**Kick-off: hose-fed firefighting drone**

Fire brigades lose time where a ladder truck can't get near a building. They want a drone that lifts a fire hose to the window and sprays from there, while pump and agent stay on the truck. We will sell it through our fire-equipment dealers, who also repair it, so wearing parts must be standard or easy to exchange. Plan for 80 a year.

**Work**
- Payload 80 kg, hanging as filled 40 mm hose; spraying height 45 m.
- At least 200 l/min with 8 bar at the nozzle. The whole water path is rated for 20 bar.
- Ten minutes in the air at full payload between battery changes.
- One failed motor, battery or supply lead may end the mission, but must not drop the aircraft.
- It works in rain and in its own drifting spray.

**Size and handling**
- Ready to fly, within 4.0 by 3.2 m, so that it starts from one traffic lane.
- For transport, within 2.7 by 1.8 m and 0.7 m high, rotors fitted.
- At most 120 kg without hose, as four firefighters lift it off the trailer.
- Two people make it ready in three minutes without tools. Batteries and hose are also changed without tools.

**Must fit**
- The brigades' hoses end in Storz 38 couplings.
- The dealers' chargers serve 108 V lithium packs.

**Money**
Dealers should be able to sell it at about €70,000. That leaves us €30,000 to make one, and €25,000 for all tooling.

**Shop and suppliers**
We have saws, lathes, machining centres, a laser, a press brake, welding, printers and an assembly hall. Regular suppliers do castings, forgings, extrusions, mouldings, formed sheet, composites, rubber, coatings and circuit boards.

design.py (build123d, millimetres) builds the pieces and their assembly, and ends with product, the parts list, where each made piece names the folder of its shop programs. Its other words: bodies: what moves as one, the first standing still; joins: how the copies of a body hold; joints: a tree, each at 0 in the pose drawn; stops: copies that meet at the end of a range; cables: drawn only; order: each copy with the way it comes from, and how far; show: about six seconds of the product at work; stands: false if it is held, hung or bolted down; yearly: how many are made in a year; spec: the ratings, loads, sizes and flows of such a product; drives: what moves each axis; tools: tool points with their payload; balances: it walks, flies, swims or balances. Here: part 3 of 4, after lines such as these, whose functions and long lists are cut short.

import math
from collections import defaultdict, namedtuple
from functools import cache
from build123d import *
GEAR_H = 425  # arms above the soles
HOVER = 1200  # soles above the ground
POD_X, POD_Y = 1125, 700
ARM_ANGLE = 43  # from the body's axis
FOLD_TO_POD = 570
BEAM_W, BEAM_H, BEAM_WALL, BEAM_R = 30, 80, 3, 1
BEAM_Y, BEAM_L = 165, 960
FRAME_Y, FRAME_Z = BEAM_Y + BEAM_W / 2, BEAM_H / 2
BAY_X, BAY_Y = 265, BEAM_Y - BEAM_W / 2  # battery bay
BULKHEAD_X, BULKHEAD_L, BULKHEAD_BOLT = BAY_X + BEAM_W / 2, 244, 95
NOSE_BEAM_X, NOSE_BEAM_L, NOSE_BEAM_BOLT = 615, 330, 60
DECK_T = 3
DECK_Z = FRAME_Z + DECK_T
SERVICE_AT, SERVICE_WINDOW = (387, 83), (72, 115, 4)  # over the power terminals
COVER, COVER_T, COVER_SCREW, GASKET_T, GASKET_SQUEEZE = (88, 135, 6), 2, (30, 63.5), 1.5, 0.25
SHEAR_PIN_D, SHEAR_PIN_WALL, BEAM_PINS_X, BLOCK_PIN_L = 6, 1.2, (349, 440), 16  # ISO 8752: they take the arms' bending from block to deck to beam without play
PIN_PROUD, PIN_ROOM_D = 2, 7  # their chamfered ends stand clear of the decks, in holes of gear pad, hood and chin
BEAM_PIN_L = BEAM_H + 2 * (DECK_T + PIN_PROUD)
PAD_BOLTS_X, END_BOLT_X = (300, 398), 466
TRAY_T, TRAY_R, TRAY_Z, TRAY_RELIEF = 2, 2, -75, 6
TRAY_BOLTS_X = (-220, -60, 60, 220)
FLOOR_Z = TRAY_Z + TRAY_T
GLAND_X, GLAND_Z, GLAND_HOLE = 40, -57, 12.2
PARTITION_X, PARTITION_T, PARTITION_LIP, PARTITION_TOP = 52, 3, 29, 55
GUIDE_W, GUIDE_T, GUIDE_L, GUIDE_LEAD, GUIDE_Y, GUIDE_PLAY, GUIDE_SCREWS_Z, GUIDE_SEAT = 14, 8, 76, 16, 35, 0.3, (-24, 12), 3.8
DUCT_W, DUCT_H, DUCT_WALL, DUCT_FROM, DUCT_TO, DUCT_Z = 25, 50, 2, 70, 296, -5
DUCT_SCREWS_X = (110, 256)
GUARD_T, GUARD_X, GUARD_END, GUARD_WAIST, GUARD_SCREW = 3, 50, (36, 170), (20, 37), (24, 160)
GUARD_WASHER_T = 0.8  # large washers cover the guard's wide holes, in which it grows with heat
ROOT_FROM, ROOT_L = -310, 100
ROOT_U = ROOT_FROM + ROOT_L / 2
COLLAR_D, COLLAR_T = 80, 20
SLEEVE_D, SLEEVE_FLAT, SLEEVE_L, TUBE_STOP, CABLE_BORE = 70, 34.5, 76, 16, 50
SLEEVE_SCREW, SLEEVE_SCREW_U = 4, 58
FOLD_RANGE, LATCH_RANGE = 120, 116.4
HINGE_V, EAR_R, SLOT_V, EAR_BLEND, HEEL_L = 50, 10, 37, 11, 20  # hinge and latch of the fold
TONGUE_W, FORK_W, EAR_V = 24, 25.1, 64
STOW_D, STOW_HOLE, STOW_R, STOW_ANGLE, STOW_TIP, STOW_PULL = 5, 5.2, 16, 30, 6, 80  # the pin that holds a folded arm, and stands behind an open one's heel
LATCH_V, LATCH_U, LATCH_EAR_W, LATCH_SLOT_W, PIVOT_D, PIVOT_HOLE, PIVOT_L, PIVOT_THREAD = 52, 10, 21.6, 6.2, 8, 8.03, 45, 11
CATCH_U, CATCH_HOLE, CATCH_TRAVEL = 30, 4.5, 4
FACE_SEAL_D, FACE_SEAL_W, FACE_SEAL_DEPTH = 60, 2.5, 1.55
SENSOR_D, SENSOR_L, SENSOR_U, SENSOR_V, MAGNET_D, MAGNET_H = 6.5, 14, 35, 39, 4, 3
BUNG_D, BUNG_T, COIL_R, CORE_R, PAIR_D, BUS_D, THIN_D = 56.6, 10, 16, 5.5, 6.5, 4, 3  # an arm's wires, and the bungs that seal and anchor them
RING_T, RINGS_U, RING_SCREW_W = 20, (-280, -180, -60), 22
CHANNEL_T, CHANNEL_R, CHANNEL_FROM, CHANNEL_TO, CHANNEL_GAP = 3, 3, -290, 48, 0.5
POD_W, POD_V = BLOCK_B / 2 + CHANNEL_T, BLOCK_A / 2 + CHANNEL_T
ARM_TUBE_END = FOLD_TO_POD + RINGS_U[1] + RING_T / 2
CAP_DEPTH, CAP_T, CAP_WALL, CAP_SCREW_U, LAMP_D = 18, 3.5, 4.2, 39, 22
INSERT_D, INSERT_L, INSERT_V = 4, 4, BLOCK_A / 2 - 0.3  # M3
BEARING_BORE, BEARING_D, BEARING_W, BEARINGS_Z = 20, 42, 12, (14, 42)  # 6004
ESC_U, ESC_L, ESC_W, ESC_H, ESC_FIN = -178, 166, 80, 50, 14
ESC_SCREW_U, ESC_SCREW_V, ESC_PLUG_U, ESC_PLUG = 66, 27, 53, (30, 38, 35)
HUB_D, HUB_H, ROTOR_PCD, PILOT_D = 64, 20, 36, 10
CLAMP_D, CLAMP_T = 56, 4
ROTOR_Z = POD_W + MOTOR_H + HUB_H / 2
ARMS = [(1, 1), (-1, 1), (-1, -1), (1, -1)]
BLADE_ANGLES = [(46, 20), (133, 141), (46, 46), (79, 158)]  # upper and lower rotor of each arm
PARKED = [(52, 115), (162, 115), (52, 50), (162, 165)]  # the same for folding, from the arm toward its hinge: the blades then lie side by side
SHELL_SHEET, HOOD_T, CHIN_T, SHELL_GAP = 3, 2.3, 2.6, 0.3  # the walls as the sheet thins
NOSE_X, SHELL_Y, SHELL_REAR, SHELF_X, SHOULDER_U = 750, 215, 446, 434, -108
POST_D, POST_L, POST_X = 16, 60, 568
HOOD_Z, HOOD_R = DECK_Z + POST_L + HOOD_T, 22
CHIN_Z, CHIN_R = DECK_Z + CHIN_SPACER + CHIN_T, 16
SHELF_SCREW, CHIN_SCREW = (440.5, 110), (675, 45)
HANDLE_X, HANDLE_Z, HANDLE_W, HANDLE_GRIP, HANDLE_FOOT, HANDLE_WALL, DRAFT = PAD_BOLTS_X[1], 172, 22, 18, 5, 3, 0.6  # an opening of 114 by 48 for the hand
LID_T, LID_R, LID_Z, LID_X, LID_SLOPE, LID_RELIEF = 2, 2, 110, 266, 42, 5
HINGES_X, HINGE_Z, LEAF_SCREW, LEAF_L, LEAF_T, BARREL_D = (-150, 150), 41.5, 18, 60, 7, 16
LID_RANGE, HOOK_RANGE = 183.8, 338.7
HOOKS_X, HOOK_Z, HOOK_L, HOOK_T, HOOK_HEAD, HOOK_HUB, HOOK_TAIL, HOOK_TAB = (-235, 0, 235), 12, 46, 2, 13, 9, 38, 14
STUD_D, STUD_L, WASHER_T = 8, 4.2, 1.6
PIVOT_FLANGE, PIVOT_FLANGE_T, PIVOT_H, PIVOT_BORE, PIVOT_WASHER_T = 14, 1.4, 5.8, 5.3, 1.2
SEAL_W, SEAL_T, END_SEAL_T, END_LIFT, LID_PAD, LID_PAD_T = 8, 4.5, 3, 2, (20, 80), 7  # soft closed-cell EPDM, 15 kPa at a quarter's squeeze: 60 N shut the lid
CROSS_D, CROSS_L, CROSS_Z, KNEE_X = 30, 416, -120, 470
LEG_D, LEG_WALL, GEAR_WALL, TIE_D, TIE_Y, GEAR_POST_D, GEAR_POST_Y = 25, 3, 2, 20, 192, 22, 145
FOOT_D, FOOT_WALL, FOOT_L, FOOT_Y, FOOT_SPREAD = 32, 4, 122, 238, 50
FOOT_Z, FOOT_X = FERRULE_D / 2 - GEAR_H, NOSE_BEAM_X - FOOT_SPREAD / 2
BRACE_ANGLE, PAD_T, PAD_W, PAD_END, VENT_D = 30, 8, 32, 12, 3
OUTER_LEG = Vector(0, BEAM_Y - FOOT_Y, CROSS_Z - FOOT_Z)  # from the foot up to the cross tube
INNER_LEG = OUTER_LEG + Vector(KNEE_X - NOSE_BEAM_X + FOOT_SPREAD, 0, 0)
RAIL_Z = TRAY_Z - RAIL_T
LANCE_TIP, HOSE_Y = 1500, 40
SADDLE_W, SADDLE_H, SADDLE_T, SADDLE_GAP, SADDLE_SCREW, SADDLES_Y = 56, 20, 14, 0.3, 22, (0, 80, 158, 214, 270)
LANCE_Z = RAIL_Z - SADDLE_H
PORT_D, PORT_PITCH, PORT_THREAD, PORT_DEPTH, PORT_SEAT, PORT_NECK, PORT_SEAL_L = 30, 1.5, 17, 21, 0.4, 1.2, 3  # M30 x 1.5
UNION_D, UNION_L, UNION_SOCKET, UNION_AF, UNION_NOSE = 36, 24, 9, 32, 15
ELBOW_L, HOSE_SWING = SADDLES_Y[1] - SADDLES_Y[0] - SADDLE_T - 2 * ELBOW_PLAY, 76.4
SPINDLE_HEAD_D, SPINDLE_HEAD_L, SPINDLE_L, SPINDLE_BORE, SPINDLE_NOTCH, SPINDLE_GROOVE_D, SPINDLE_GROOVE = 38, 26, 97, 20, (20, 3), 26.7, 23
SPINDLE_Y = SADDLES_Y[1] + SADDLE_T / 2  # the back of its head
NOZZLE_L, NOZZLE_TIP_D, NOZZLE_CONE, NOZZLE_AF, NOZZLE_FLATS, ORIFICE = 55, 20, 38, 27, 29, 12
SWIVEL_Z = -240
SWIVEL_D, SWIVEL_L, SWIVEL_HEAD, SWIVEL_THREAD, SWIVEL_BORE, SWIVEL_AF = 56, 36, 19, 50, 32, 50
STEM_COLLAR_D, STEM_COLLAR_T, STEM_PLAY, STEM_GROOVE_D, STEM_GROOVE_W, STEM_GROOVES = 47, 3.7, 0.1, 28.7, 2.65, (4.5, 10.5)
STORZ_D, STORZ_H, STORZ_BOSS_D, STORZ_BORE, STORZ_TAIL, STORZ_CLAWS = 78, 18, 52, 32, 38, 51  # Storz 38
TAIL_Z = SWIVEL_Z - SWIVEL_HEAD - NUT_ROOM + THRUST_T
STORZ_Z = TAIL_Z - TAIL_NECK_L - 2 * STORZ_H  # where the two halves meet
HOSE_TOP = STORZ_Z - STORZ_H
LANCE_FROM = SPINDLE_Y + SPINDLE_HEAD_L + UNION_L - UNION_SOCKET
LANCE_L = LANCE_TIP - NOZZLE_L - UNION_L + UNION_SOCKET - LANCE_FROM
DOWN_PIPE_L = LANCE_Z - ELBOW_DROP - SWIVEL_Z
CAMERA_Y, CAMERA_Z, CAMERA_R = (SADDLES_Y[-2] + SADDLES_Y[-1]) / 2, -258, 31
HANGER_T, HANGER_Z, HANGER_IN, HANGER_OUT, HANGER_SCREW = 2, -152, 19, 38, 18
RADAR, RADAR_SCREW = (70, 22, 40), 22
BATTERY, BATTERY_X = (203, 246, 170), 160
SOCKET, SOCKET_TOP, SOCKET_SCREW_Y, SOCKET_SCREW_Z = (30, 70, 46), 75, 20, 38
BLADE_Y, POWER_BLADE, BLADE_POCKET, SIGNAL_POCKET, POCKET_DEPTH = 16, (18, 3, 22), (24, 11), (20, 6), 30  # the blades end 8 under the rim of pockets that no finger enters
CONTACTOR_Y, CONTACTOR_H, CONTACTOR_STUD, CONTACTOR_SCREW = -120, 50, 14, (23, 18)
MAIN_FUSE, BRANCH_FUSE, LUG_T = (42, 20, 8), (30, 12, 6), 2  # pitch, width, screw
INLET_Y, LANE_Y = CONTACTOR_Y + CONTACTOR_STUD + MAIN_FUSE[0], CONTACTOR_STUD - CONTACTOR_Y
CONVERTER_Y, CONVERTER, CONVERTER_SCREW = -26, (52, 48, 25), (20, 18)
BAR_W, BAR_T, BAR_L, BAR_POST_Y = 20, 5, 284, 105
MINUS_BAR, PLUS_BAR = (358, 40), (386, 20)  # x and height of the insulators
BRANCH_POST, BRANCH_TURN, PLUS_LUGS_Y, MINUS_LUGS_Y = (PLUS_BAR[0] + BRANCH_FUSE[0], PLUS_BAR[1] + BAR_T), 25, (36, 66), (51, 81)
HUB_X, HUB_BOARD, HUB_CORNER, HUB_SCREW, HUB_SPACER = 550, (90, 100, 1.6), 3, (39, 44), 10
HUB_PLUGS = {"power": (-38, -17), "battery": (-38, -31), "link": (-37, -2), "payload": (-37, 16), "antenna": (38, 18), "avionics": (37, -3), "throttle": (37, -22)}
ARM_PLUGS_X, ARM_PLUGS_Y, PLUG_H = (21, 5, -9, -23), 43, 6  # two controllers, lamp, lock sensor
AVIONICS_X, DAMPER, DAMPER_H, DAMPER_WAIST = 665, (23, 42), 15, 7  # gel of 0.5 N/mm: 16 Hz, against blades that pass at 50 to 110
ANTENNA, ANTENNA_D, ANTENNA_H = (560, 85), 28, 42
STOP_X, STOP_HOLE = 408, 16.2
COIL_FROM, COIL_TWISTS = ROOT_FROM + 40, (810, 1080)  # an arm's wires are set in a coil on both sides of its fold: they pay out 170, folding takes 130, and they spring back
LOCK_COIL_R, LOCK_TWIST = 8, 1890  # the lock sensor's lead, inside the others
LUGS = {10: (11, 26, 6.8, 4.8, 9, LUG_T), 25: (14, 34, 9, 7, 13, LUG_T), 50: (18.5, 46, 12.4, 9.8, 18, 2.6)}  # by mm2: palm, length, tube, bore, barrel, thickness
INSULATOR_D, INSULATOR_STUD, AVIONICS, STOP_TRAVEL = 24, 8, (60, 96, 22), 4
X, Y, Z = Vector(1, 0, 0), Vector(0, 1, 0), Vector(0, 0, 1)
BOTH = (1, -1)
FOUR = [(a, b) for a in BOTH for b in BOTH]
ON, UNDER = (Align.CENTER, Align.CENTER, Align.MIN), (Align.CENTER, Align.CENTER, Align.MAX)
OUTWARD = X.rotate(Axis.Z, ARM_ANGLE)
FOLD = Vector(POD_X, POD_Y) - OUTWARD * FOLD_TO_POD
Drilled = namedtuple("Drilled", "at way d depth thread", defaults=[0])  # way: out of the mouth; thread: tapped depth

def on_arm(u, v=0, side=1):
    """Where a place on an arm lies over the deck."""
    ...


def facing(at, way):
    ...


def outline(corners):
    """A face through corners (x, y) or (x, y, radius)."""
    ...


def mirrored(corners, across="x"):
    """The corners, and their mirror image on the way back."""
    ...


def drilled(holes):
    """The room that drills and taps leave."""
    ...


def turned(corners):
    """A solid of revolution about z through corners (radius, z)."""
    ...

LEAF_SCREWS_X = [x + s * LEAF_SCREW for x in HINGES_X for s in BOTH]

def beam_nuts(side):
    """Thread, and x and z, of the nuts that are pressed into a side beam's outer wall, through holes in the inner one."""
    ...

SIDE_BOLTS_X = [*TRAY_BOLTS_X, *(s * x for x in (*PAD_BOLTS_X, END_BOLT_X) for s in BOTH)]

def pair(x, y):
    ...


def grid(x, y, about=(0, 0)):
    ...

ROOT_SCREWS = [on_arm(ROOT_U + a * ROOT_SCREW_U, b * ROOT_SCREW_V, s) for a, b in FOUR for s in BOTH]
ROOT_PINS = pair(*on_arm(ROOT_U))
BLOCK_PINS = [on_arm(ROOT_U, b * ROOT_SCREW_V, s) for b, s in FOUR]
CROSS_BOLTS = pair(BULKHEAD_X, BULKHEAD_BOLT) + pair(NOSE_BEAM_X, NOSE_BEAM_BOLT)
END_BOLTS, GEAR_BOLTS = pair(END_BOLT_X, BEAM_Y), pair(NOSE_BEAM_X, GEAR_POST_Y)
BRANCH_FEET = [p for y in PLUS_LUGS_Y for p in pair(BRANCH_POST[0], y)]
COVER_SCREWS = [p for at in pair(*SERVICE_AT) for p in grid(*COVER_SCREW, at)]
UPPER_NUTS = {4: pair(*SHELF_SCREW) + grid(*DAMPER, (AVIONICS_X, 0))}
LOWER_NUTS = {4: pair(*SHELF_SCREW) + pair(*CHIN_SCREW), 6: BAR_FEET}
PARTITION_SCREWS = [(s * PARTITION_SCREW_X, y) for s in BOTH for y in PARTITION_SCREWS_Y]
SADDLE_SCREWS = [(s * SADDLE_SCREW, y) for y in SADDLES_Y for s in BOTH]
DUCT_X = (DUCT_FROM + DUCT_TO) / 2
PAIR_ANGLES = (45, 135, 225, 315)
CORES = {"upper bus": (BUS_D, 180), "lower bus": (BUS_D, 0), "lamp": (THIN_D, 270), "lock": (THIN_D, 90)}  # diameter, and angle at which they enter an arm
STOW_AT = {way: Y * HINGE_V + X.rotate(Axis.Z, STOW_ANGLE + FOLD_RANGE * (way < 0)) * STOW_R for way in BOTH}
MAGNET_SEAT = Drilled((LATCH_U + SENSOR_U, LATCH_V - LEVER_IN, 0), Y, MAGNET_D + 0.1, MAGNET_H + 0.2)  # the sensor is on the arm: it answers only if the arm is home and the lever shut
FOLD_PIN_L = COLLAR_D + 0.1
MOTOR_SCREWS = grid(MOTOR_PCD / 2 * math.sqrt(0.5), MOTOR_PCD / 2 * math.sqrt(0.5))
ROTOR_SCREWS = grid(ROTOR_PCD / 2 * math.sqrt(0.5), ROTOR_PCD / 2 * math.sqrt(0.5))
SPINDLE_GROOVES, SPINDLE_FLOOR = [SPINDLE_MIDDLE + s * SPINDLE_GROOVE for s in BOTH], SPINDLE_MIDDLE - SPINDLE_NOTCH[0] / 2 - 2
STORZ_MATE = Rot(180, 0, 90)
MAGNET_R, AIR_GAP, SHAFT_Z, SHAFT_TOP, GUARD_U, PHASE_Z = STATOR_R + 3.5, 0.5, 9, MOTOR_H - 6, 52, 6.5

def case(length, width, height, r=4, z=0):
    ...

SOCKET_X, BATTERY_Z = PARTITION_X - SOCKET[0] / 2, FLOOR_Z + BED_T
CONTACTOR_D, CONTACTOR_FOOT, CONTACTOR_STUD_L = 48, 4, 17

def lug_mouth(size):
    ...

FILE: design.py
def make_lug(size, screw):
    """Its barrel is covered with heat-shrink sleeve."""
    palm, _, d, bore, barrel, t = LUGS[size]
    mouth = lug_mouth(size)
    with BuildPart() as lug:
        with BuildSketch():
            add(outline(mirrored([(-palm / 2, palm / 2, palm / 2 - 0.5), (palm / 2, palm / 2), (mouth.X - barrel + 1, d / 3)])))
            Circle(screw / 2 + 0.2, mode=Mode.SUBTRACT)
        extrude(amount=t)
        with Locations(facing(mouth, X)):
            Cylinder(d / 2 - 0.05, barrel, align=UNDER)
            Cylinder(bore / 2, barrel - 2, align=UNDER, mode=Mode.SUBTRACT)
    return lug.part


ANTENNA_THREADS = [Drilled((0, 0, 0), -Z, 5, 9)]


def make_antenna():
    r = ANTENNA_D / 2
    with BuildPart() as antenna:
        add(turned([(0, 0), (r, 0), (r, 14), (r - 2, ANTENNA_H, 6), (0, ANTENNA_H)]))
        add(drilled(ANTENNA_THREADS), mode=Mode.SUBTRACT)
    return antenna.part


RADAR_THREADS = [Drilled((s * RADAR_SCREW, 0, 0), -Z, 4, 8) for s in BOTH]


def make_radar():
    with BuildPart() as radar:
        add(case(*RADAR, 5))
        fillet(radar.edges().group_by(Axis.Z)[-1], 3)
        add(drilled(RADAR_THREADS), mode=Mode.SUBTRACT)
    return radar.part


GIMBAL_FOOT, GIMBAL_PAN, GIMBAL_DROP = (50, 36, 12), 42, HANGER_Z - CAMERA_Z
GIMBAL_THREADS = [Drilled((s * HANGER_SCREW, 0, 0), Z, 4, 8) for s in BOTH]


def make_gimbal_base():
    with BuildPart() as base:
        add(case(*GIMBAL_FOOT, 8, -GIMBAL_FOOT[2]))
        Cylinder(17, GIMBAL_PAN, align=UNDER)
        add(drilled([Drilled((0, 0, -GIMBAL_PAN), -Z, 12.1, 12), *GIMBAL_THREADS]), mode=Mode.SUBTRACT)
    return base.part


def make_gimbal_yoke():
    inner, top = CAMERA_R - 4.8, CAMERA_R + 4 - GIMBAL_DROP
    with BuildPart() as yoke:
        with BuildSketch(Plane.XZ):
            add(outline(mirrored([(inner + 7, top + 8, 14), (inner + 7, -GIMBAL_DROP), (inner, -GIMBAL_DROP), (inner, top, 7)], "y")))
        extrude(amount=11, both=True)
        add(turned([(0, top + 4), (17, top + 4), (17, -GIMBAL_PAN - 0.1), (6, -GIMBAL_PAN - 0.1), (6, 11.9 - GIMBAL_PAN), (0, 11.9 - GIMBAL_PAN)]))
        with Locations(*[facing((s * inner, 0, -GIMBAL_DROP), X * s) for s in BOTH]):
            Cylinder(14, 7, align=ON)
            Cylinder(5.05, 5, align=ON, mode=Mode.SUBTRACT)
    return yoke.part


def make_camera():
    with BuildPart() as camera:
        with Locations(facing((0, 0, -GIMBAL_DROP), X)):
            Sphere(CAMERA_R)
            Box(3 * CAMERA_R, 3 * CAMERA_R, 2 * CAMERA_R - 10, mode=Mode.INTERSECT)
            Cylinder(5, 2 * CAMERA_R)
        with Locations(*[facing((x, CAMERA_R - 5, -GIMBAL_DROP), Y) for x in (-8, 8)]):  # zoom and thermal lens
            Cylinder(6.5, 10, align=ON, mode=Mode.SUBTRACT)
    return camera.part


def make_stop_body():
    return turned([(0, -9.5), (8, -9.5), (8, 0), (10, 0), (10, 5, 1.2), (6.7, 5), (6.7, 0), (0, 0)])


def make_stop_head():
    return turned([(0, 4.2), (6.55, 4.2), (6.55, 13), (15, 13, 1.5), (15, 27, 7), (0, 27)])


def make_stop_nut():
    with BuildPart() as nut, Locations((0, 0, -4)):
        Cylinder(10, 4)
        Cylinder(8, 4, mode=Mode.SUBTRACT)
        with PolarLocations(10, 12):
            Cylinder(1, 4, mode=Mode.SUBTRACT)
    return nut.part


def make_stop_contacts():
    with BuildPart() as contacts:
        add(case(20, 20, 6, 2, -15.5))
        add(case(17.3, 17.8, 12.5, 0.5, -28))
        with Locations((0, 0, -28)), GridLocations(8.8, 13.3, 2, 2):
            Box(2.8, 0.5, 6, align=UNDER)
    return contacts.part


# Where the pieces go, in the order of assembly
# Screws without a lock nut and the threads of the water line take threadlocker; they are listed as plain threads

CRAFT = Pos(0, 0, HOVER + GEAR_H)
HEADS = [Location(), Rot(0, 0, 180)]  # the two ends of the body are alike
OVER = Rot(180, 0, 0)
PLACES, BODIES, JOINS, JOINTS, STOPS, DRIVES, CABLES = defaultdict(list), defaultdict(list, frame=[]), [], [], [], [], []


def spot(frame, *at):
    return (frame * Pos(*at)).position


def heading(frame, way):
    return spot(frame, way) - frame.position


def listed(vector):
    return [round(c, 4) for c in vector]


class Bench:
    """What is put together in one place; frame is its own origin in the aircraft."""

    def __init__(self, frame=Location(), body="frame", steps=None):
        self.frame, self.body, self.steps = frame, body, [] if steps is None else steps

    def at(self, frame):
        return Bench(self.frame * frame, self.body, self.steps)

    def copy(self, name, place, body=None):
        PLACES[name].append(CRAFT * self.frame * place)
        BODIES[body or self.body].append(f"{name}-{len(PLACES[name])}")
        return BODIES[body or self.body][-1]

    def step(self, copies, way, travel, **words):
        self.steps.append({"put": copies, "from": listed(heading(self.frame, way)), "travel": travel, **words})
        return copies

    def fit(self, name, *places, way=None, travel=40, body=None, **words):
        """Each copy comes along its own z, unless a way is given."""
        batches = defaultdict(list)
        for place in places or [Location()]:
            batches[tuple(listed(way or heading(place, Z)))].append(self.copy(name, place, body))
        return [copy for way, copies in batches.items() for copy in self.step(copies, Vector(way), travel, **words)]

    def fasten(self, name, spots, z, way=Z, travel=40):
        return self.fit(name, *[facing((x, y, z), way) for x, y in spots], travel=travel)

    def washered(self, name, spots, z, way=Z, travel=40, washer="Washer M6"):
        self.fasten(washer, spots, z, way, min(travel, 60))
        return self.fasten(name, spots, z + WASHER_T * way.Z, way, travel)

    def mount(self, other, name, way, travel):
        name = f"{name} {sum(len(places) for places in PLACES.values())}"
        self.steps.append({"group": name, "steps": other.steps})
        self.step(["@" + name], way, travel)


def join(how, copies, *others):
    JOINS.extend([copy, other, how] for copy in copies for other in others)


def joint(name, kind, on, frame, at, axis, **words):
    JOINTS.append({"name": name, "type": kind, "on": on, "moves": name, "at": listed(spot(CRAFT * frame, at)), "axis": listed(heading(frame, axis)), **words})


def stop(name, at, *between):
    STOPS.append({"joint": name, "at": at, "between": list(between)})


def arm_frame(k):
    """u, v, w of an arm: those on the left of their end are rolled over, so that all fold toward the middle."""
    sx, sy = ARMS[k]
    return HEADS[sx < 0] * Location((FOLD.X, sx * sy * FOLD.Y, 0), (0, 0, sx * sy * ARM_ANGLE)) * (Location() if sx == sy else OVER)


def upright(k):
    return Location() if ARMS[k][0] == ARMS[k][1] else OVER


def lower_deck_group(head):
    bench = Bench(head)
    deck, = bench.fit("Lower deck", Pos(0, 0, -DECK_Z))
    join("press", bench.fasten("Clinch nut M4", LOWER_NUTS[4], -FRAME_Z) + bench.fasten("Clinch nut M6", LOWER_NUTS[6], -DECK_Z, -Z), deck)
    bench.fasten("Chin spacer", pair(*CHIN_SCREW), -DECK_Z, -Z)
    bench.fasten("Board spacer", grid(*HUB_SCREW, (HUB_X, 0)), -FRAME_Z)
    bench.fit("Hub board", Pos(HUB_X, 0, HUB_SPACER - FRAME_Z))
    bench.fasten("Screw M3x6", grid(*HUB_SCREW, (HUB_X, 0)), HUB_SPACER + HUB_BOARD[2] - FRAME_Z)
    for x, height in (PLUS_BAR, MINUS_BAR):
        bench.fasten(f"Insulator {height}", pair(x, BAR_POST_Y), -FRAME_Z)
        bench.fit("Bus bar", Pos(x, 0, height - FRAME_Z))
        bench.fasten("Screw M6x12", pair(x, BAR_POST_Y), height + BAR_T - FRAME_Z)
    bench.fasten(f"Insulator {BRANCH_POST[1]}", BRANCH_FEET, -FRAME_Z)
    bench.fit("Branch fuse", *[Location((x - BRANCH_FUSE[0] / 2, y, BRANCH_POST[1] - FRAME_Z), (0, 0, 90)) for x, y in BRANCH_FEET])
    bench.fasten("Screw M6x10", [(PLUS_BAR[0], y) for _, y in BRANCH_FEET], BRANCH_POST[1] + LUG_T - FRAME_Z)
    return bench


def trunk_lug(bar, side):
    return Location((bar[0], side * LANE_Y, bar[1] + BAR_T - FRAME_Z), (0, 0, 180))


def arm_lug(plus, side, outer):
    if plus:
        return Location((BRANCH_POST[0], side * PLUS_LUGS_Y[outer], BRANCH_POST[1] + LUG_T - FRAME_Z), (0, 0, side * BRANCH_TURN))
    return Pos(MINUS_BAR[0], side * MINUS_LUGS_Y[outer], MINUS_BAR[1] + BAR_T - FRAME_Z)


def connect_bars(end):
    """Through the service windows, once the belly and the arms have brought their leads."""
    for side in BOTH:
        trunks, pluses, minuses = [trunk_lug(bar, side) for bar in (PLUS_BAR, MINUS_BAR)], *([arm_lug(plus, side, outer) for outer in (0, 1)] for plus in (True, False))
        for name, lugs, path in (("Lug 25", trunks, [(0, 0, 2), (24, -side * 8, 0), (0, 0, 80)]), ("Lug 10", pluses, [(0, 0, 12), (-18, 0, 0), (0, 0, 70)])):
            end.steps.append({"put": [end.copy(name, lug) for lug in lugs], "path": [listed(heading(end.frame, move)) for move in path]})
        end.fit("Lug 10", *minuses, travel=60)
        end.fit("Washer M6", *[lug * Pos(0, 0, LUG_T) for lug in trunks + minuses + pluses], travel=80)
        end.fit("Screw M6x12", *[lug * Pos(0, 0, LUG_T + WASHER_T) for lug in trunks + minuses + pluses], travel=80)
    end.fasten("Cover gasket", pair(*SERVICE_AT), DECK_Z)
    end.fasten("Service cover", pair(*SERVICE_AT), DECK_Z + GASKET_T - GASKET_SQUEEZE)
    end.fasten("Screw M3x8", COVER_SCREWS, DECK_Z + GASKET_T - GASKET_SQUEEZE + COVER_T)


def upper_deck_group(head, unit):
    bench = Bench(head)
    deck, = bench.fit("Upper deck", Pos(0, 0, FRAME_Z))
    join("press", bench.fasten("Clinch nut M4", UPPER_NUTS[4], FRAME_Z, -Z), deck)
    bench.fasten("Hood post", pair(POST_X, BEAM_Y), DECK_Z)
    bench.fasten("Screw M6x12", pair(POST_X, BEAM_Y), FRAME_Z, -Z)
    bench.fasten("Antenna", [ANTENNA], DECK_Z)
    bench.fasten("Screw M5x10", [ANTENNA], FRAME_Z, -Z)
    for x, y in grid(*DAMPER, (AVIONICS_X, 0)):
        bench.step([bench.copy(f"Damper {part}", Pos(x, y, DECK_Z)) for part in ("foot", "rubber", "top")], Z, 40)
    bench.fit(unit, Pos(AVIONICS_X, 0, DECK_Z + DAMPER_H))
    bench.fasten("Screw M4x6", grid(*DAMPER, (AVIONICS_X, 0)), DECK_Z + DAMPER_H + 3)
    button = bench.at(Pos(STOP_X, 0, DECK_Z))
    if unit == "Radio":
        button.step([button.copy("Stop button body", Location()), button.copy("Stop button head", Location(), "stop button")], Z, 40)
        button.fit("Stop button nut", Pos(0, 0, 2 - DECK_T), way=-Z)
        button.fit("Stop button contacts", way=-Z)
        joint("stop button", "slide", "frame", button.frame, Z * 27, -Z, range=[0, STOP_TRAVEL], holds_by=["Stop button head-1", "Stop button body-1"])
    else:
        join("snap", button.fit("Hole plug"), deck)
    return bench


def across_arm(u):
    return Plane((u, 0, 0), Y, X).location

def root_group(k):
    n, bench = k + 1, Bench(arm_frame(k))
    root, = bench.fit("Fold root")
    join("glue", bench.fit("Face seal", facing((1 - FACE_SEAL_DEPTH, 0, 0), X)), root)
    stub = bench.fit("Stub tube", way=-X, travel=80)
    bench.fit("Button screw M4x8", *[facing((-SLEEVE_SCREW_U, 0, s * SLEEVE_FLAT), Z * s) for s in BOTH])
    join("glue", stub, root, *bench.fit("Root block", Pos(ROOT_U, 0, 0), way=-X, travel=ROOT_L + 20))
    join("glue", bench.fit("Root bung", across_arm(ROOT_FROM), way=-X), *stub)
    lever = Bench(bench.frame * Pos(-LATCH_U, -LATCH_V, 0), f"latch {n}")
    join("glue", lever.fit("Latch lever"), *lever.fit("Magnet", facing(Vector(MAGNET_SEAT.at) - Y * MAGNET_SEAT.depth, Y)))
    bench.mount(lever, "lever", -Y, 60)
    pivot, shoulder = [(-LATCH_U, -LATCH_V)], LATCH_EAR_W + WASHER_T - PIVOT_L
    bench.fasten("Washer M8", pivot, LATCH_EAR_W)
    bench.fasten("Lever pivot", pivot, shoulder, travel=90)
    bench.washered("Lock nut M6", pivot, shoulder, -Z)
    joint(f"latch {n}", "hinge", "frame", lever.frame, (0, 0, 0), -Z, range=[0, LATCH_RANGE], after={f"catch {n}": CATCH_TRAVEL}, holds_by=[f"Latch lever-{n}", f"Catch plunger-{n}"])
    stop(f"latch {n}", LATCH_RANGE, f"Latch lever-{n}", root)
    return bench


MOTOR_STILL = {"base": [0], "stator": [0], "winding": [0], "outer ring": BEARINGS_Z, "bearing cap": [0]}
MOTOR_TURNING = {"bell": [0], "magnets": [0], "shaft": [0], "inner ring": BEARINGS_Z, "circlip": [0], "flux ring": [0]}


def rotor_name(k, level):
    return f"{'upper' if level > 0 else 'lower'} rotor {k + 1}"


def rotor_frame(k, level):
    return Location((ARMS[k][0] * POD_X, ARMS[k][1] * POD_Y, level * ROTOR_Z), (0, 0, BLADE_ANGLES[k][level < 0]))


def rotor_hand(k, level):
    return level * ARMS[k][0] * ARMS[k][1]


def pod_side(k, level):
    return arm_frame(k) * Pos(FOLD_TO_POD, 0, 0) * upright(k) * (Location() if level > 0 else OVER)


def drive_group(k, level):
    bench, name = Bench(pod_side(k, level), f"fold {k + 1}"), rotor_name(k, level)
    bench.fit("Pod channel")
    bell = Bench(rotor_frame(k, level) * (Location() if level > 0 else OVER) * Pos(0, 0, POD_W - ROTOR_Z), name)
    still = [bench.copy(f"Motor {part}", Pos(0, 0, POD_W + z)) for part, heights in MOTOR_STILL.items() for z in heights]
    turning = [bell.copy(f"Motor {part}", Pos(0, 0, z)) for part, heights in MOTOR_TURNING.items() for z in heights]
    bench.step(still + turning, Z, 40)
    bench.fasten("Screw M6x12", MOTOR_SCREWS, POD_W - CHANNEL_T, -Z, 60)
    bench.fit("Speed controller", Pos(ESC_U, 0, POD_W), travel=60)
    bench.fasten("Screw M4x10", grid(ESC_SCREW_U, ESC_SCREW_V, (ESC_U, 0)), POD_W - CHANNEL_T, -Z, 60)
    joint(name, "hinge", bench.body, rotor_frame(k, level), (0, 0, 0), Z * rotor_hand(k, level))
    DRIVES.append({"joint": name, "by": [still[1], turning[1]], "rated": 15.5, "peak": 38, "speed": 19800})  # 37 rpm/V: 60 A, 150 A for 3 s, 3,300 rpm on charged packs
    return bench


def parked(k, level):
    """How far a rotor turns so that its blades pass body, lance and each other as arms 1 and 3 fold, and then 2 and 4."""
    blade = heading(arm_frame(k), X.rotate(Axis.Z, PARKED[k][level < 0]))
    return round(rotor_hand(k, level) * (math.degrees(math.atan2(blade.Y, blade.X)) - BLADE_ANGLES[k][level < 0]) % 180, 1)


def parking(k):
    return {rotor_name(k, level): parked(k, level) for level in BOTH}


def arm_group(k):
    n = k + 1
    bench = Bench(arm_frame(k), f"fold {n}")
    socket, = bench.fit("Fold socket")
    join("press", bench.fit("Bush", *[facing((0, HINGE_V, s * TONGUE_W), Z * s) for s in BOTH]), socket)
    arm_tube = bench.fit("Arm tube", way=X, travel=80)
    join("glue", arm_tube, socket)
    bench.fit("Button screw M4x8", *[facing((SLEEVE_SCREW_U, 0, s * SLEEVE_FLAT), Z * s) for s in BOTH])
    join("glue", bench.fit("Lock sensor", facing((SENSOR_U, -SENSOR_V, 0), -Y)), socket)
    join("glue", bench.fit("Pod bung", across_arm(ARM_TUBE_END - BUNG_T)), *arm_tube)
    pod = bench.at(Pos(FOLD_TO_POD, 0, 0))
    rings = [pod.fit("Pod ring", Pos(u, 0, 0), way=X, travel=140)[0] for u in RINGS_U]
    join("glue", arm_tube, *rings[:2])
    for level in BOTH:
        Bench(steps=bench.steps).mount(drive_group(k, level), "drive", Z * level, 90)
    pod.fit("Screw M5x12", *[facing((u, s * POD_V, a * RING_SCREW_W), Y * s) for u in RINGS_U for a, s in FOUR], *[facing((RINGS_U[0], 0, s * POD_W), Z * s) for s in BOTH], travel=70)
    cap = Bench(pod.frame * across_arm(CHANNEL_TO), bench.body)
    moulding, = cap.fit("Pod cap")
    join("press", cap.fit("Insert", *[facing((s * INSERT_V, a * RING_SCREW_W, CAP_SCREW_U - CHANNEL_TO), X * s) for a, s in FOUR]), moulding)  # melted in hot
    join("glue", cap.fit("Lamp", Pos(0, 0, CAP_T)), moulding)
    pod.mount(cap, "cap", X, 60)
    pod.fit("Screw M3x8", *[facing((CAP_SCREW_U, s * POD_V, a * RING_SCREW_W), Y * s) for a, s in FOUR], travel=50)
    joint(bench.body, "hinge", "frame", bench.frame, Y * HINGE_V, Z, range=[0, FOLD_RANGE], holds_by=[f"Latch lever-{n}", f"Latch pin-{n}"],
          after={f"catch {n}": CATCH_TRAVEL, f"latch {n}": LATCH_RANGE, **parking(k), f"stow pin {n}": STOW_PULL})
    stop(bench.body, 0, socket, f"Fold root-{n}")
    stop(bench.body, FOLD_RANGE, socket, f"Fold root-{n}")
    return bench


def hang_arm(craft, k):
    n, fold = k + 1, craft.at(arm_frame(k))
    fold.mount(arm_group(k), "arm", X, 160)
    hinge = fold.at(Pos(0, HINGE_V, 0) * upright(k))
    hinge.fit("Fold pin", Pos(0, 0, COLLAR_D / 2), travel=110)
    hinge.fasten("Washer M8", [(0, 0)], COLLAR_D / 2 - FOLD_PIN_L, -Z)
    hinge.fasten("Lock nut M8", [(0, 0)], COLLAR_D / 2 - FOLD_PIN_L - WASHER_T, -Z)
    latch, eccentric = Bench(fold.frame, f"fold {n}", fold.steps), [(LATCH_U, -LATCH_V)]
    latch.fit("Latch pin", Pos(LATCH_U, -LATCH_V, LATCH_EAR_W), travel=90)
    latch.washered("Lock nut M8", eccentric, -LATCH_EAR_W, -Z, washer="Washer M8")
    stow = fold.at(Pos(STOW_AT[-1]) * upright(k) * Pos(0, 0, COLLAR_D / 2))
    pin, = stow.fit("Stow pin", travel=100, body=f"stow pin {n}")
    joint(f"stow pin {n}", "slide", "frame", stow.frame, (0, 0, 0), Z, range=[0, COLLAR_D + STOW_TIP], comes_out=True, holds_by="hand", after=parking(k))
    stop(f"stow pin {n}", 0, pin, f"Fold root-{n}")
    catch = fold.at(Pos(CATCH_U, -LATCH_V, 0) * upright(k) * Pos(0, 0, LATCH_EAR_W))
    pieces = catch.step([catch.copy("Catch body", Location(), f"fold {n}"), catch.copy("Catch plunger", Location(), f"catch {n}")], Z, 50)
    joint(f"catch {n}", "slide", f"fold {n}", catch.frame, (0, 0, 0), Z, range=[0, CATCH_TRAVEL], holds_by=pieces)


def along(start, way, across):
    """A tube's place: x along it, z as near to across as it can be."""
    way = way.normalized()
    return Plane(start, way, across - way * across.dot(way)).location


def gear_group(head):
    bench, shoes = Bench(head), []
    outer, inner = bench.fit("Cross tube", *[facing((x, -CROSS_L / 2, CROSS_Z), Y) for x in (NOSE_BEAM_X, KNEE_X)], way=Z)
    join("weld", bench.fit("Gear post", *[Pos(x, y, CROSS_Z) for x, y in GEAR_BOLTS]), outer)
    for s in BOTH:
        knee, hip, legs = Vector(KNEE_X, s * BEAM_Y, CROSS_Z), Vector(NOSE_BEAM_X, s * BEAM_Y, CROSS_Z), [Vector(leg.X, s * leg.Y, leg.Z) for leg in (OUTER_LEG, INNER_LEG)]
        join("weld", bench.fit("Gear tie", along((KNEE_X, s * TIE_Y, CROSS_Z), X, Y), way=Y * s), outer, inner)
        foot = Bench(head)
        ankle = foot.at(Plane((FOOT_X, s * FOOT_Y, FOOT_Z), X, legs[0]).location)
        shoe, = ankle.fit("Foot")
        join("weld", foot.fit("Outer leg", along(hip, -legs[0], Y * s), way=legs[0].normalized()), shoe, outer)
        join("weld", foot.fit("Inner leg", along(knee, -legs[1], Y * s), way=legs[1].normalized()), shoe, inner)
        bench.mount(foot, "legs", -(legs[0] + legs[1]).normalized(), 60)
        shoes.append(shoe)
        rising = (-X).rotate(Axis.Y, BRACE_ANGLE)
        brace = bench.fit("Gear brace", along(knee, rising, Y), way=rising)
        join("weld", brace, inner, *bench.fit("Gear pad", Pos(sum(PAD_BOLTS_X) / 2, s * BEAM_Y, -DECK_Z - PAD_T)))
    for s, shoe in zip(BOTH, shoes):  # after welding and coating
        join("press", bench.fit("Ferrule", *[facing((FOOT_X + a * FOOT_L / 2, s * FOOT_Y, FOOT_Z), X * a) for a in BOTH]), shoe)
        for x, cross in ((NOSE_BEAM_X, outer), (KNEE_X, inner)):
            join("press", bench.fit("Tube plug", facing((x, s * CROSS_L / 2, CROSS_Z), Y * s)), cross)
    return bench


def lance_group():
    """A pipe with a union welded on each end."""
    bench, reach = Bench(facing((0, LANCE_FROM, LANCE_Z), Y)), UNION_L - UNION_SOCKET
    ends = [Pos(0, 0, -reach) * OVER, Pos(0, 0, LANCE_L + reach)]
    join("weld", bench.fit("Lance tube"), *bench.fit("Pipe union", *ends))
    bench.fit("Union seal", *[end * Pos(0, 0, PORT_SEAL_L / 2) for end in ends])
    return bench


def water_group():
    bench = Bench()
    swing = Bench(Pos(0, HOSE_Y, 0), "hose swing", bench.steps)
    elbow, = swing.fit("Elbow", Pos(0, 0, LANCE_Z))
    spindle = Bench(Plane((0, SPINDLE_Y, LANCE_Z), X, Y).location)
    spindle.fit("Spindle")
    for z in SPINDLE_GROOVES:
        spindle.fit("Spindle seal", Pos(0, 0, z), way=-Z, travel=SPINDLE_L)
    bench.mount(spindle, "spindle", Y, SPINDLE_L + 10)
    bench.mount(lance_group(), "lance", Y, 40)
    bench.fit("Nozzle", facing((0, LANCE_TIP - NOZZLE_L, LANCE_Z), Y))
    pipe = Bench(swing.frame * Pos(0, 0, SWIVEL_Z), swing.body)
    pipe.fit("Down pipe")
    pipe.fit("Elbow seal", Pos(0, 0, DOWN_PIPE_L + PORT_SEAL_L / 2))
    pipe.fit("Union seal", Pos(0, 0, -PORT_SEAL_L / 2), way=-Z)
    bench.mount(pipe, "down pipe", -Z, 40)
    swivel = swing.at(Pos(0, 0, SWIVEL_Z) * OVER)
    swivel.fit("Swivel housing")
    tail = Bench(swing.frame * Pos(0, 0, TAIL_Z) * OVER, "hose")
    tail.fit("Hose tail")
    for z in STEM_GROOVES:
        tail.fit("Swivel seal", Pos(0, 0, -STEM_COLLAR_T - z), way=-Z)
    swivel.mount(tail, "hose tail", Z, 40)
    swivel.fit("Thrust washer", Pos(0, 0, SWIVEL_Z - TAIL_Z), travel=60)
    swivel.fit("Swivel nut", Pos(0, 0, SWIVEL_HEAD), travel=80)
    joint("hose swing", "hinge", "frame", swing.frame, Z * LANCE_Z, Y, range=[-HOSE_SWING, HOSE_SWING], holds_by="load")
    for s in BOTH:
        stop("hose swing", s * HOSE_SWING, elbow, "Lance rail-1")
    joint("hose", "hinge", "hose swing", swivel.frame, (0, 0, 0), Z)
    return bench


def camera_group():
    bench = Bench(Pos(0, CAMERA_Y, HANGER_Z))
    bench.fit("Camera hanger")
    base, yoke, camera = bench.step([bench.copy(name, Location(), body) for name, body in (("Gimbal base", "frame"), ("Gimbal yoke", "camera pan"), ("Camera", "camera tilt"))], -Z, 40)
    bench.fasten("Screw M4x8", [(s * HANGER_SCREW, 0) for s in BOTH], HANGER_T, travel=50)
    joint("camera pan", "hinge", "frame", bench.frame, Z * -GIMBAL_PAN, Z, range=[-150, 150])
    joint("camera tilt", "hinge", "camera pan", bench.frame, Z * -GIMBAL_DROP, X, range=[-90, 90])
    DRIVES.extend({"joint": name, "by": by, "rated": 0.1, "peak": 0.25, "speed": 30} for name, by in (("camera pan", [base, yoke]), ("camera tilt", [yoke, camera])))
    return bench


STUD_SEAT = FLOOR_Z + CONTACTOR_H
INLET_LUG = Location((0, INLET_Y, STUD_SEAT + LUG_T), (0, 0, math.degrees(math.atan2(BLADE_Y - INLET_Y, SOCKET_X))))  # points at the socket's plus
OUTLET_LUGS = {s: Location((0, -LANE_Y, STUD_SEAT + LUG_T * (s < 0)), (0, 0, 90 - 90 * s)) for s in BOTH}  # toward each end


def fit_guides(end, x, way):
    guides = [Plane((x, s * GUIDE_Y, 0), Y * way, X * way).location for s in BOTH]
    end.fit("Battery guide", *guides)
    end.fit("Screw M4x8", *[guide * Pos(0, z, GUIDE_SEAT) for guide in guides for z in GUIDE_SCREWS_Z])


def fit_channel(end):
    """What one pack feeds: fuse, contactor and converter."""
    end.fit("Contactor", Pos(0, CONTACTOR_Y, FLOOR_Z), travel=150)
    end.fasten("Screw M5x12", grid(*CONTACTOR_SCREW, (0, CONTACTOR_Y)), FLOOR_Z + CONTACTOR_FOOT, travel=150)
    end.fit("Converter", Pos(0, CONVERTER_Y, FLOOR_Z), travel=150)
    end.fasten("Screw M4x10", grid(*CONVERTER_SCREW, (0, CONVERTER_Y)), FLOOR_Z + 3, travel=150)
    end.fasten(f"Insulator {CONTACTOR_H}", [(0, INLET_Y)], FLOOR_Z, travel=150)
    end.fit("Fuse", Pos(0, INLET_Y - MAIN_FUSE[0] / 2, STUD_SEAT), travel=100)
    end.fit("Lug 50", INLET_LUG, travel=100)
    end.washered("Screw M8x16", [(0, INLET_Y)], STUD_SEAT + LUG_T + LUGS[50][-1], travel=100, washer="Washer M8")
    for lug in OUTLET_LUGS.values():
        end.fit("Lug 25 M8", lug, travel=100)
    for y, layers in ((-LANE_Y, 2), (INLET_Y - MAIN_FUSE[0], 1)):
        end.washered("Lock nut M8", [(0, y)], STUD_SEAT + layers * LUG_T, travel=100, washer="Washer M8")


def belly_group():
    bench = Bench()
    tray, = bench.fit("Battery tray", Pos(0, 0, TRAY_Z))
    bench.fit("Gland", *[facing((s * GLAND_X, BAY_Y, GLAND_Z), Y) for s in BOTH])
    bench.fit("Gland nut", *[facing((s * GLAND_X, BAY_Y - TRAY_T, GLAND_Z), -Y) for s in BOTH])
    join("glue", bench.fasten("Battery bed", [(s * BATTERY_X, 0) for s in BOTH], FLOOR_Z, travel=60), tray)
    bench.fit("Lance rail", Pos(0, 0, RAIL_Z), way=-Z)
    bench.fit("Partition", *[head * Pos(0, 0, FLOOR_Z) for head in HEADS], travel=60)
    bench.fasten("Screw M5x10", PARTITION_SCREWS, FLOOR_Z + PARTITION_T, travel=150)
    bench.fit("Radar", Pos(0, CAMERA_Y, TRAY_Z), travel=60)
    bench.fasten("Screw M4x12", [(s * RADAR_SCREW, CAMERA_Y) for s in BOTH], RAIL_Z, -Z)
    saddles = [Plane((0, y + SADDLE_T / 2, LANCE_Z), X, -Y).location for y in SADDLES_Y]
    bench.fit("Lance saddle", *saddles, way=-Z)
    bench.mount(water_group(), "water", -Z, 80)
    bench.fit("Lance saddle", *[saddle * Rot(0, 0, 180) for saddle in saddles], way=-Z)
    bench.fasten("Screw M5x45", SADDLE_SCREWS[:-4], LANCE_Z - SADDLE_H, -Z, 60)
    bench.mount(camera_group(), "camera", -Z, 60)
    bench.fasten("Screw M5x50", SADDLE_SCREWS[-4:], LANCE_Z - SADDLE_H - HANGER_T, -Z, 60)
    for head in HEADS:
        fit_channel(bench.at(head))
    for head in HEADS:
        end = bench.at(head)
        end.fit("Battery socket", Pos(SOCKET_X, 0, SOCKET_TOP), travel=50)
        end.fit("Button screw M5x12", *[facing((PARTITION_X + PARTITION_T, s * SOCKET_SCREW_Y, SOCKET_SCREW_Z), X) for s in BOTH])
        fit_guides(end, PARTITION_X + PARTITION_T, 1)
    return bench


def hook_frame(x, z=HOOK_Z):
    return Plane((x, -FRAME_Y, z), X, -Y).location


def lid_group():
    bench = Bench(body="lid")
    lid, = bench.fit("Lid", Pos(0, 0, DECK_Z))
    join("glue", bench.fit("Lid pad", *[Pos(s * BATTERY_X, 0, LID_Z - LID_T - LID_PAD_T) for s in BOTH], way=-Z, travel=80), lid)
    bench.fit("Shoulder screw", *[hook_frame(x, HOOK_Z + HOOK_L) for x in HOOKS_X])
    bench.fit("Lock nut M6", *[facing((x, LID_T - FRAME_Y, HOOK_Z + HOOK_L), Y) for x in HOOKS_X])
    for x in HINGES_X:
        hinge = bench.at(Plane((x, FRAME_Y, HINGE_Z), Z, Y).location)
        hinge.step([hinge.copy("Hinge fixed leaf", Location(), "frame"), hinge.copy("Hinge pin", Location(), "frame"), hinge.copy("Hinge moving leaf", Location())], Z, 40)
        hinge.fasten("Sunk screw M6x20", pair(LEAF_SCREW, LEAF_SCREW), LEAF_T)
        hinge.washered("Lock nut M6", pair(LEAF_SCREW, LEAF_SCREW), -LID_T, -Z, washer="Large washer M6")
    joint("lid", "hinge", "frame", Location(), (0, FRAME_Y + BARREL_D / 2, HINGE_Z), -X, range=[0, LID_RANGE], after={f"hook {n + 1}": 90 for n in range(len(HOOKS_X))}, holds_by=["Hinge fixed leaf-1", "Hinge moving leaf-1"])
    stop("lid", LID_RANGE, "Hinge moving leaf-1", "Hinge fixed leaf-1")
    return bench


def drive_pins(end, n, beams):
    """Their holes are drilled through deck, beam and block together, once the bolts are tight."""
    decks = {1: f"Upper deck-{n}", -1: f"Lower deck-{n}"}
    for side in BOTH:
        world = side if n == 1 else -side
        pins = end.fasten(f"Spring pin {BEAM_PIN_L}", [(x, side * BEAM_Y) for x in BEAM_PINS_X], BEAM_PIN_L / 2, travel=100)
        join("press", pins, beams[world > 0], *decks.values())
        for s, deck in decks.items():
            pins = end.fasten(f"Spring pin {BLOCK_PIN_L}", [p for p in BLOCK_PINS if p[1] * side > 0], s * (DECK_Z + PIN_PROUD), Z * s)
            join("press", pins, deck, f"Root block-{ARMS.index((world * side, world)) + 1}")


def build():
    craft = Bench()
    beams = [craft.fit(name, Pos(0, s * BEAM_Y, 0))[0] for name, s in (("Hook beam", -1), ("Hinge beam", 1))]
    for beam, s in zip(beams, (-1, 1)):
        nut, spots = beam_nuts(s)
        join("press", craft.fit(f"Clinch nut M{nut}", *[facing((x, s * (FRAME_Y - BEAM_WALL), z), Y * -s) for x, z in spots], travel=60), beam)
        craft.fasten("Beam spacer", [(x, s * BEAM_Y) for x in SIDE_BOLTS_X], BEAM_WALL - FRAME_Z, travel=100)
        craft.fit("Cable duct", *[Location((a * DUCT_X, s * (BAY_Y - DUCT_W / 2), DUCT_Z), (90 - 90 * s, 0, 0)) for a in BOTH], way=Y * -s)
        craft.fit("Screw M3x6", *[facing((a * x, s * (BAY_Y - DUCT_WALL), DUCT_Z), Y * -s) for x in DUCT_SCREWS_X for a in BOTH])
    for head in HEADS:
        end = craft.at(head)
        end.mount(lower_deck_group(head), "lower deck", -Z, 100)
        end.fit("Bulkhead", Location((BULKHEAD_X, 0, 0), (0, 0, 90)), travel=100)
        end.fit("Nose beam", Location((NOSE_BEAM_X, 0, 0), (0, 0, 90)), travel=100)
        end.fasten("Beam spacer", CROSS_BOLTS, BEAM_WALL - FRAME_Z, travel=100)
        end.fasten("Gear spacer", GEAR_BOLTS, BEAM_WALL - FRAME_Z, travel=100)
    for k in range(len(ARMS)):
        craft.mount(root_group(k), "root", Z, 100)
    for n, (head, unit) in enumerate(zip(HEADS, ("Radio", "Flight controller")), 1):
        end = craft.at(head)
        end.mount(upper_deck_group(head, unit), "upper deck", Z, 80)
        for s in BOTH:
            end.fasten("Screw M6x16", ROOT_SCREWS, s * DECK_Z, Z * s, 80)
            end.fasten("Screw M5x16", ROOT_PINS, s * DECK_Z, Z * s, 80)
        for bolts, s in ((CROSS_BOLTS, 1), (END_BOLTS, -1)):
            end.washered("Screw M6x100", bolts, s * DECK_Z, Z * s, 120)
            end.washered("Lock nut M6", bolts, -s * DECK_Z, Z * -s)
        drive_pins(end, n, beams)
        fit_guides(end, BAY_X, -1)
    craft.mount(belly_group(), "belly", -Z, 180)
    tray_bolts = [p for x in TRAY_BOLTS_X for p in pair(x, BEAM_Y)]
    craft.washered("Screw M6x95", tray_bolts, FRAME_Z, travel=110)
    craft.washered("Lock nut M6", tray_bolts, -FRAME_Z - TRAY_T, -Z, 70, "Large washer M6")
    craft.fit("Terminal guard", Pos(0, 0, FRAME_Z), travel=60)
    craft.fasten("Large washer M3", grid(*GUARD_SCREW), FRAME_Z + GUARD_T)
    craft.fasten("Screw M3x8", grid(*GUARD_SCREW), FRAME_Z + GUARD_T + GUARD_WASHER_T)
    for beam, s in zip(beams, (-1, 1)):
        join("glue", craft.fit("Cheek seal", *[Plane((a * (SHELF_X + 1), s * FRAME_Y, 0), Y * s, X * a).location for a in BOTH], way=Y * s), beam)
    for head in HEADS:
        end = craft.at(head)
        end.fit("Chin", OVER, travel=80)
        end.fasten("Screw M4x8", pair(*SHELF_SCREW), -DECK_Z - CHIN_T, -Z)
        end.fasten("Screw M4x8", pair(*CHIN_SCREW), -CHIN_Z, -Z)
        end.mount(gear_group(head), "gear", -Z, 80)
        end.washered("Screw M6x95", pair(PAD_BOLTS_X[0], BEAM_Y), DECK_Z, travel=120)
        end.washered("Screw M8x100", GEAR_BOLTS, DECK_Z, travel=120, washer="Washer M8")
        end.fit("Hood", travel=120)
        end.fasten("Screw M4x8", pair(*SHELF_SCREW), DECK_Z + HOOD_T, travel=80)
        end.fasten("Handle", pair(HANDLE_X, BEAM_Y), DECK_Z, travel=80)
        end.fasten("Limiter", pair(HANDLE_X, BEAM_Y), DECK_Z, travel=60)
        end.washered("Screw M6x100", pair(HANDLE_X, BEAM_Y), DECK_Z + HANDLE_FOOT, travel=130)
        end.washered("Screw M6x20", pair(POST_X, BEAM_Y), HOOD_Z + HANDLE_FOOT, travel=130)
    for k in range(len(ARMS)):
        hang_arm(craft, k)
    for n, head in enumerate(HEADS, 1):
        connect_bars(craft.at(head))
        join("glue", craft.fit("End seal", head * Pos(0, 0, DECK_Z)), f"Upper deck-{n}")
    for beam, s in zip(beams, (-1, 1)):
        join("glue", craft.fit("Lid seal", Pos(0, s * (FRAME_Y - SEAL_W / 2), FRAME_Z)), beam)
    opened = {f"hook {n + 1}": 90 for n in range(len(HOOKS_X))} | {"lid": 110}
    for n, head in enumerate(HEADS, 1):
        craft.fit("Battery", head * Pos(BATTERY_X, 0, BATTERY_Z), travel=200, body=f"battery {n}")
        joint(f"battery {n}", "slide", "frame", head, (BATTERY_X, 0, BATTERY_Z), Z, range=[0, 160], comes_out=True, lifts_off=True, after=opened)
        stop(f"battery {n}", 0, f"Battery-{n}", f"Battery bed-{n}")
    craft.mount(lid_group(), "lid", Z, 120)
    craft.fit("Sunk screw M6x16", *[facing((x, FRAME_Y + LEAF_T, HINGE_Z - LEAF_SCREW), Y) for x in LEAF_SCREWS_X], travel=60)
    for n, x in enumerate(HOOKS_X, 1):
        pivot = craft.at(hook_frame(x))
        pivot.fit("Hook pivot")
        hook = pivot.fit("Lid hook", Pos(0, 0, PIVOT_FLANGE_T), body=f"hook {n}", turn={"at": listed(spot(CRAFT * pivot.frame, 0, 0, 0)), "axis": [0, -1, 0], "angle": 45})
        slider = pivot.fit("Nylon washer", Pos(0, 0, PIVOT_FLANGE_T + HOOK_T))
        pivot.fit("Wave washer", Pos(0, 0, PIVOT_FLANGE_T + HOOK_T + WASHER_T + 0.05))  # drawn pressed flat
        pivot.fit("Large washer M5", Pos(0, 0, PIVOT_H))
        pivot.fit("Button screw M5x12", Pos(0, 0, PIVOT_H + PIVOT_WASHER_T))
        joint(f"hook {n}", "hinge", "frame", pivot.frame, (0, 0, 0), Z, range=[0, HOOK_RANGE], holds_by=slider + hook)
    for k in range(len(ARMS)):
        for level in BOTH:
            hub = Bench(rotor_frame(k, level), rotor_name(k, level), craft.steps)
            hub.fit("Left rotor" if rotor_hand(k, level) > 0 else "Right rotor", way=Z * level, travel=50)
            hub.fasten("Rotor clamp", [(0, 0)], level * HUB_H / 2, Z * level)
            hub.fasten("Screw M6x35", ROTOR_SCREWS, level * (HUB_H / 2 + CLAMP_T), Z * level, 50)
    line = Bench(Pos(0, HOSE_Y, 0), "hose")  # the adapter stays on the aircraft, and any Storz 38 hose couples to it by hand; here they go on together
    adapter, coupling = line.step([line.copy("Storz adapter", Pos(0, 0, STORZ_Z)), line.copy("Storz coupling", Pos(0, 0, STORZ_Z) * STORZ_MATE)], Z, 40)
    hose = line.fit("Hose", Pos(0, 0, -HOVER - GEAR_H), way=-Z, travel=60)  # it runs on to the fire truck, and is cut off at the ground
    join("crimp", hose, coupling, *line.fit("Hose sleeve", Pos(0, 0, HOSE_TOP - STORZ_TAIL), way=-Z, travel=HOVER + 100))
    craft.mount(line, "hose", -Z, 60)
    return craft.steps


ORDER = build()


# Cables

RED, BLACK, BEND = "red rubber", "black rubber", 3.3  # bend radius, in diameters
TRUNK_D, INLET_D, SIGNAL_Y, DECK_RUN_Z = 10, 13, 142.5, -35
Lane = namedtuple("Lane", "d z x y over")  # height in the duct, where it turns inward, its place along the lower deck, and its height over the hub board
LANES = {"stop": Lane(3, -22, 310, 2, None), "power": Lane(4, -8.5, 316, 6, 2), "battery": Lane(3, -4, 322, 10, 8), "payload": Lane(5, 1, 329, 14.5, 14),
         "link": Lane(5, 15, 336, 20.5, 22), "throttle": Lane(5, 15, 336, 20.5, 30)}
PLUG_Z = HUB_SPACER + HUB_BOARD[2] + PLUG_H - FRAME_Z


def rounded(d, corners, frame=Location(), body="frame"):
    """Points and directions along straight runs and bends."""
    corners = [spot(frame, corner) for corner in corners]
    ways = [(b - a).normalized() for a, b in zip(corners, corners[1:])]
    marks = [(body, corners[0], ways[0])]
    for corner, before, after in zip(corners[1:], ways, ways[1:]):
        reach = BEND * d * math.tan(math.radians(before.get_angle(after)) / 2)
        marks += [(body, corner - before * reach, before), (body, corner + after * reach, after)]
    return marks + [(body, corners[-1], ways[-1])]


def cable(d, finish, *runs):
    marks = [mark for run in runs for mark in run]
    marks = [mark for mark, following in zip(marks, marks[1:]) if (mark[1] - following[1]).length > 1] + marks[-1:]
    CABLES.append({"d": d, "finish": finish, "through": [[body, listed(spot(CRAFT, at)), listed(way)] for body, at, way in marks]})


def coiled(frame, body, start, end, angle, twist, r=COIL_R):
    """A wire wound loosely about an arm's axis, which pays out as the arm folds."""
    marks, count = [], abs(twist) // 45
    for t in [n / count for n in range(count + 1)]:
        out = Y.rotate(Axis.X, angle + twist * t * t * (3 - 2 * t))
        way = X * (end - start) + X.cross(out) * r * math.radians(twist) * 6 * t * (1 - t)
        marks.append((body, spot(frame, X * (start + t * (end - start)) + out * r), heading(frame, way.normalized())))
    return marks


def hub_plug(head, x, y, z=PLUG_Z):
    return spot(head, HUB_X + x, y, z)

def wire_arm(k):
    head, side, body = HEADS[ARMS[k][0] < 0], ARMS[k][0] * ARMS[k][1], f"fold {k + 1}"
    arm, gap = arm_frame(k) * upright(k), 2 * COLLAR_T
    socket = FOLD_TO_POD + ESC_U + ESC_PLUG_U - ESC_PLUG[0] / 2

    def both_coils(angle):
        root, tip = (side * twist for twist in COIL_TWISTS)
        end = X * socket + Y.rotate(Axis.X, angle + root + tip) * COIL_R
        return coiled(arm, "frame", COIL_FROM, -gap, angle, root) + coiled(arm, body, gap, ARM_TUBE_END - BUNG_T - 5, angle + root, tip) + rounded(0, [end - X * 20, end], arm, body)

    for angle in PAIR_ANGLES:
        lay = Y.rotate(Axis.X, angle) * COIL_R
        lug = arm_lug(lay.Z < 0, side, lay.Y * side > 0)
        mouth, way, line, out = spot(lug, lug_mouth(10)), heading(lug, X), Vector(on_arm(0, side * lay.Y, side)), Vector(OUTWARD.X, side * OUTWARD.Y)
        corner = mouth + way * ((line - mouth).cross(out).Z / way.cross(out).Z)
        lead = [spot(head, mouth), spot(head, corner), spot(arm, lay + X * (ROOT_FROM - 10)), spot(arm, lay + X * (ROOT_FROM + BUNG_T))]
        cable(PAIR_D, RED if lay.Z < 0 else BLACK, rounded(PAIR_D, lead), both_coils(angle))
    for (name, (d, angle)), x, out, over in zip(CORES.items(), ARM_PLUGS_X, (16, 24, 32, 40), (12, 7, 2, -3)):
        angle = angle if side > 0 else 180 - angle
        lay = Y.rotate(Axis.X, angle) * CORE_R
        lead = [hub_plug(head, x, side * ARM_PLUGS_Y), hub_plug(head, x, side * ARM_PLUGS_Y, over), spot(head, HUB_X - 55, side * (ARM_PLUGS_Y + 26 - out / 2), over),
                spot(arm, lay + X * (ROOT_FROM - out)), spot(arm, lay + X * (ROOT_FROM + BUNG_T))]
        if name == "lock":
            to_sensor = rounded(d, [(gap / 2, -LOCK_COIL_R, 0), (SENSOR_U, -LOCK_COIL_R, 0), (SENSOR_U, SENSOR_L - SENSOR_V, 0)], arm_frame(k), body)
            cable(d, BLACK, rounded(d, lead), coiled(arm, "frame", COIL_FROM, -gap, angle, side * LOCK_TWIST, LOCK_COIL_R), to_sensor)
        else:
            to_lamp = rounded(d, [(socket, side * COIL_R, 0), (FOLD_TO_POD - 40, side * COIL_R, 0), (FOLD_TO_POD, 0, 0), (FOLD_TO_POD + CHANNEL_TO + CAP_T - 12, 0, 0)], arm, body)
            cable(d, BLACK, rounded(d, lead), both_coils(angle), to_lamp if name == "lamp" else [])
    for level in BOTH:
        for v in (-8, 0, 8):
            cable(5, BLACK, rounded(5, [(ESC_U + ESC_L / 2, v, POD_W + PHASE_Z), (-GUARD_U, v, POD_W + PHASE_Z)], pod_side(k, level), body))


def duct_run(head, side, name, to=None):
    """From the outer end of a duct along the lower deck under the bus bars; then to the hub board's plug of that name, or through the points given."""
    lane = LANES[name]
    if lane.z > DUCT_Z + DUCT_H / 4:  # over the minus trunk
        turn = [(DUCT_TO + 4, SIGNAL_Y, lane.z), (lane.x, SIGNAL_Y, lane.z + 4), (lane.x, 112, lane.z + 4), (lane.x, 62, DECK_RUN_Z)]
    elif lane.z < DUCT_Z - DUCT_H / 4:  # under the plus trunk
        turn = [(lane.x - 12, SIGNAL_Y, lane.z), (lane.x, SIGNAL_Y, DECK_RUN_Z + 4), (lane.x, 112, DECK_RUN_Z)]
    else:
        turn = [(lane.x, SIGNAL_Y, lane.z), (lane.x, 112, lane.z), (lane.x, 62, DECK_RUN_Z)]
    run = [(x, side * y, z) for x, y, z in [*turn, (lane.x, lane.y, DECK_RUN_Z)]]
    if lane.over is not None:
        run += [(HUB_X - 115, side * lane.y, DECK_RUN_Z), (HUB_X - 80, side * lane.y, lane.over)]
    return [spot(head, p) for p in run + (to or [hub_plug(Location(), *HUB_PLUGS[name], z) for z in (lane.over, PLUG_Z)])]


def wire_channel(head, s):
    """One pack's leads; s is 1 at the radio's end."""
    underside, converter_z, side_x = SOCKET_TOP - SOCKET[2], FLOOR_Z + 17, PARTITION_X - 6
    mouth = spot(INLET_LUG, lug_mouth(50))
    cable(INLET_D, RED, rounded(INLET_D, [mouth, (SOCKET_X, BLADE_Y, mouth.Z), (SOCKET_X, BLADE_Y, underside)], head))
    for a, x in ((1, SOCKET_X + 1), (-1, SOCKET_X - TRUNK_D)):  # a pair of trunks to each end
        far = Location() if a > 0 else HEADS[1]
        start, (plus, minus) = spot(OUTLET_LUGS[a], lug_mouth(25)), (spot(far * trunk_lug(bar, -a), lug_mouth(25)) for bar in (PLUS_BAR, MINUS_BAR))
        cable(TRUNK_D, RED, rounded(TRUNK_D, [start, (plus.X - a * 34, -LANE_Y, start.Z), plus - X * a * 12, plus], head))
        z, inboard = underside + TRUNK_D / 2, x - TRUNK_D  # their bends keep clear of the partition's edge
        cable(TRUNK_D, BLACK, rounded(TRUNK_D, [(x, -SOCKET[1] / 2, z), (x, -50, z), (inboard, -88, minus.Z), (inboard, -LANE_Y, minus.Z), minus], head))
    y, half = CONVERTER_Y + 4, CONVERTER[0] / 2
    cable(5, BLACK, rounded(5, [(side_x, y, underside), (side_x, y, converter_z), (half, y, converter_z)], head))
    y, z = CONVERTER_Y - 7, LANES["power"].z
    cable(4, BLACK, rounded(4, [spot(head, p) for p in ((half, y, converter_z), (side_x, y, converter_z), (side_x, -65, converter_z), (side_x, -110, z), (side_x, -SIGNAL_Y, z))] + duct_run(head, -1, "power")))
    z = LANES["battery"].z
    cable(3, BLACK, rounded(3, [spot(head, p) for p in ((side_x, y + 2, underside), (side_x, y + 2, z), (side_x, -SIGNAL_Y, z))] + duct_run(head, -1, "battery")))
    coil = Y.rotate(Axis.Z, 45) * CONTACTOR_D / 2 + Vector(0, CONTACTOR_Y, converter_z)
    cable(3, BLACK, rounded(3, [(coil.X, CONVERTER_Y + 5 - CONVERTER_SCREW[1], converter_z), coil], head))
    coil, tab = Vector(-coil.X, s * (CONTACTOR_Y + coil.X), STUD_SEAT - 13), Vector(STOP_X - s * 4.4, -s * 6.65, DECK_Z - 34)
    to_button = duct_run(HEADS[0], -s, "stop", [(tab.X, -s * LANES["stop"].y, DECK_RUN_Z), tab])
    cable(3, BLACK, rounded(3, [coil, (side_x, -s * SIGNAL_Y, LANES["stop"].z), *to_button]))
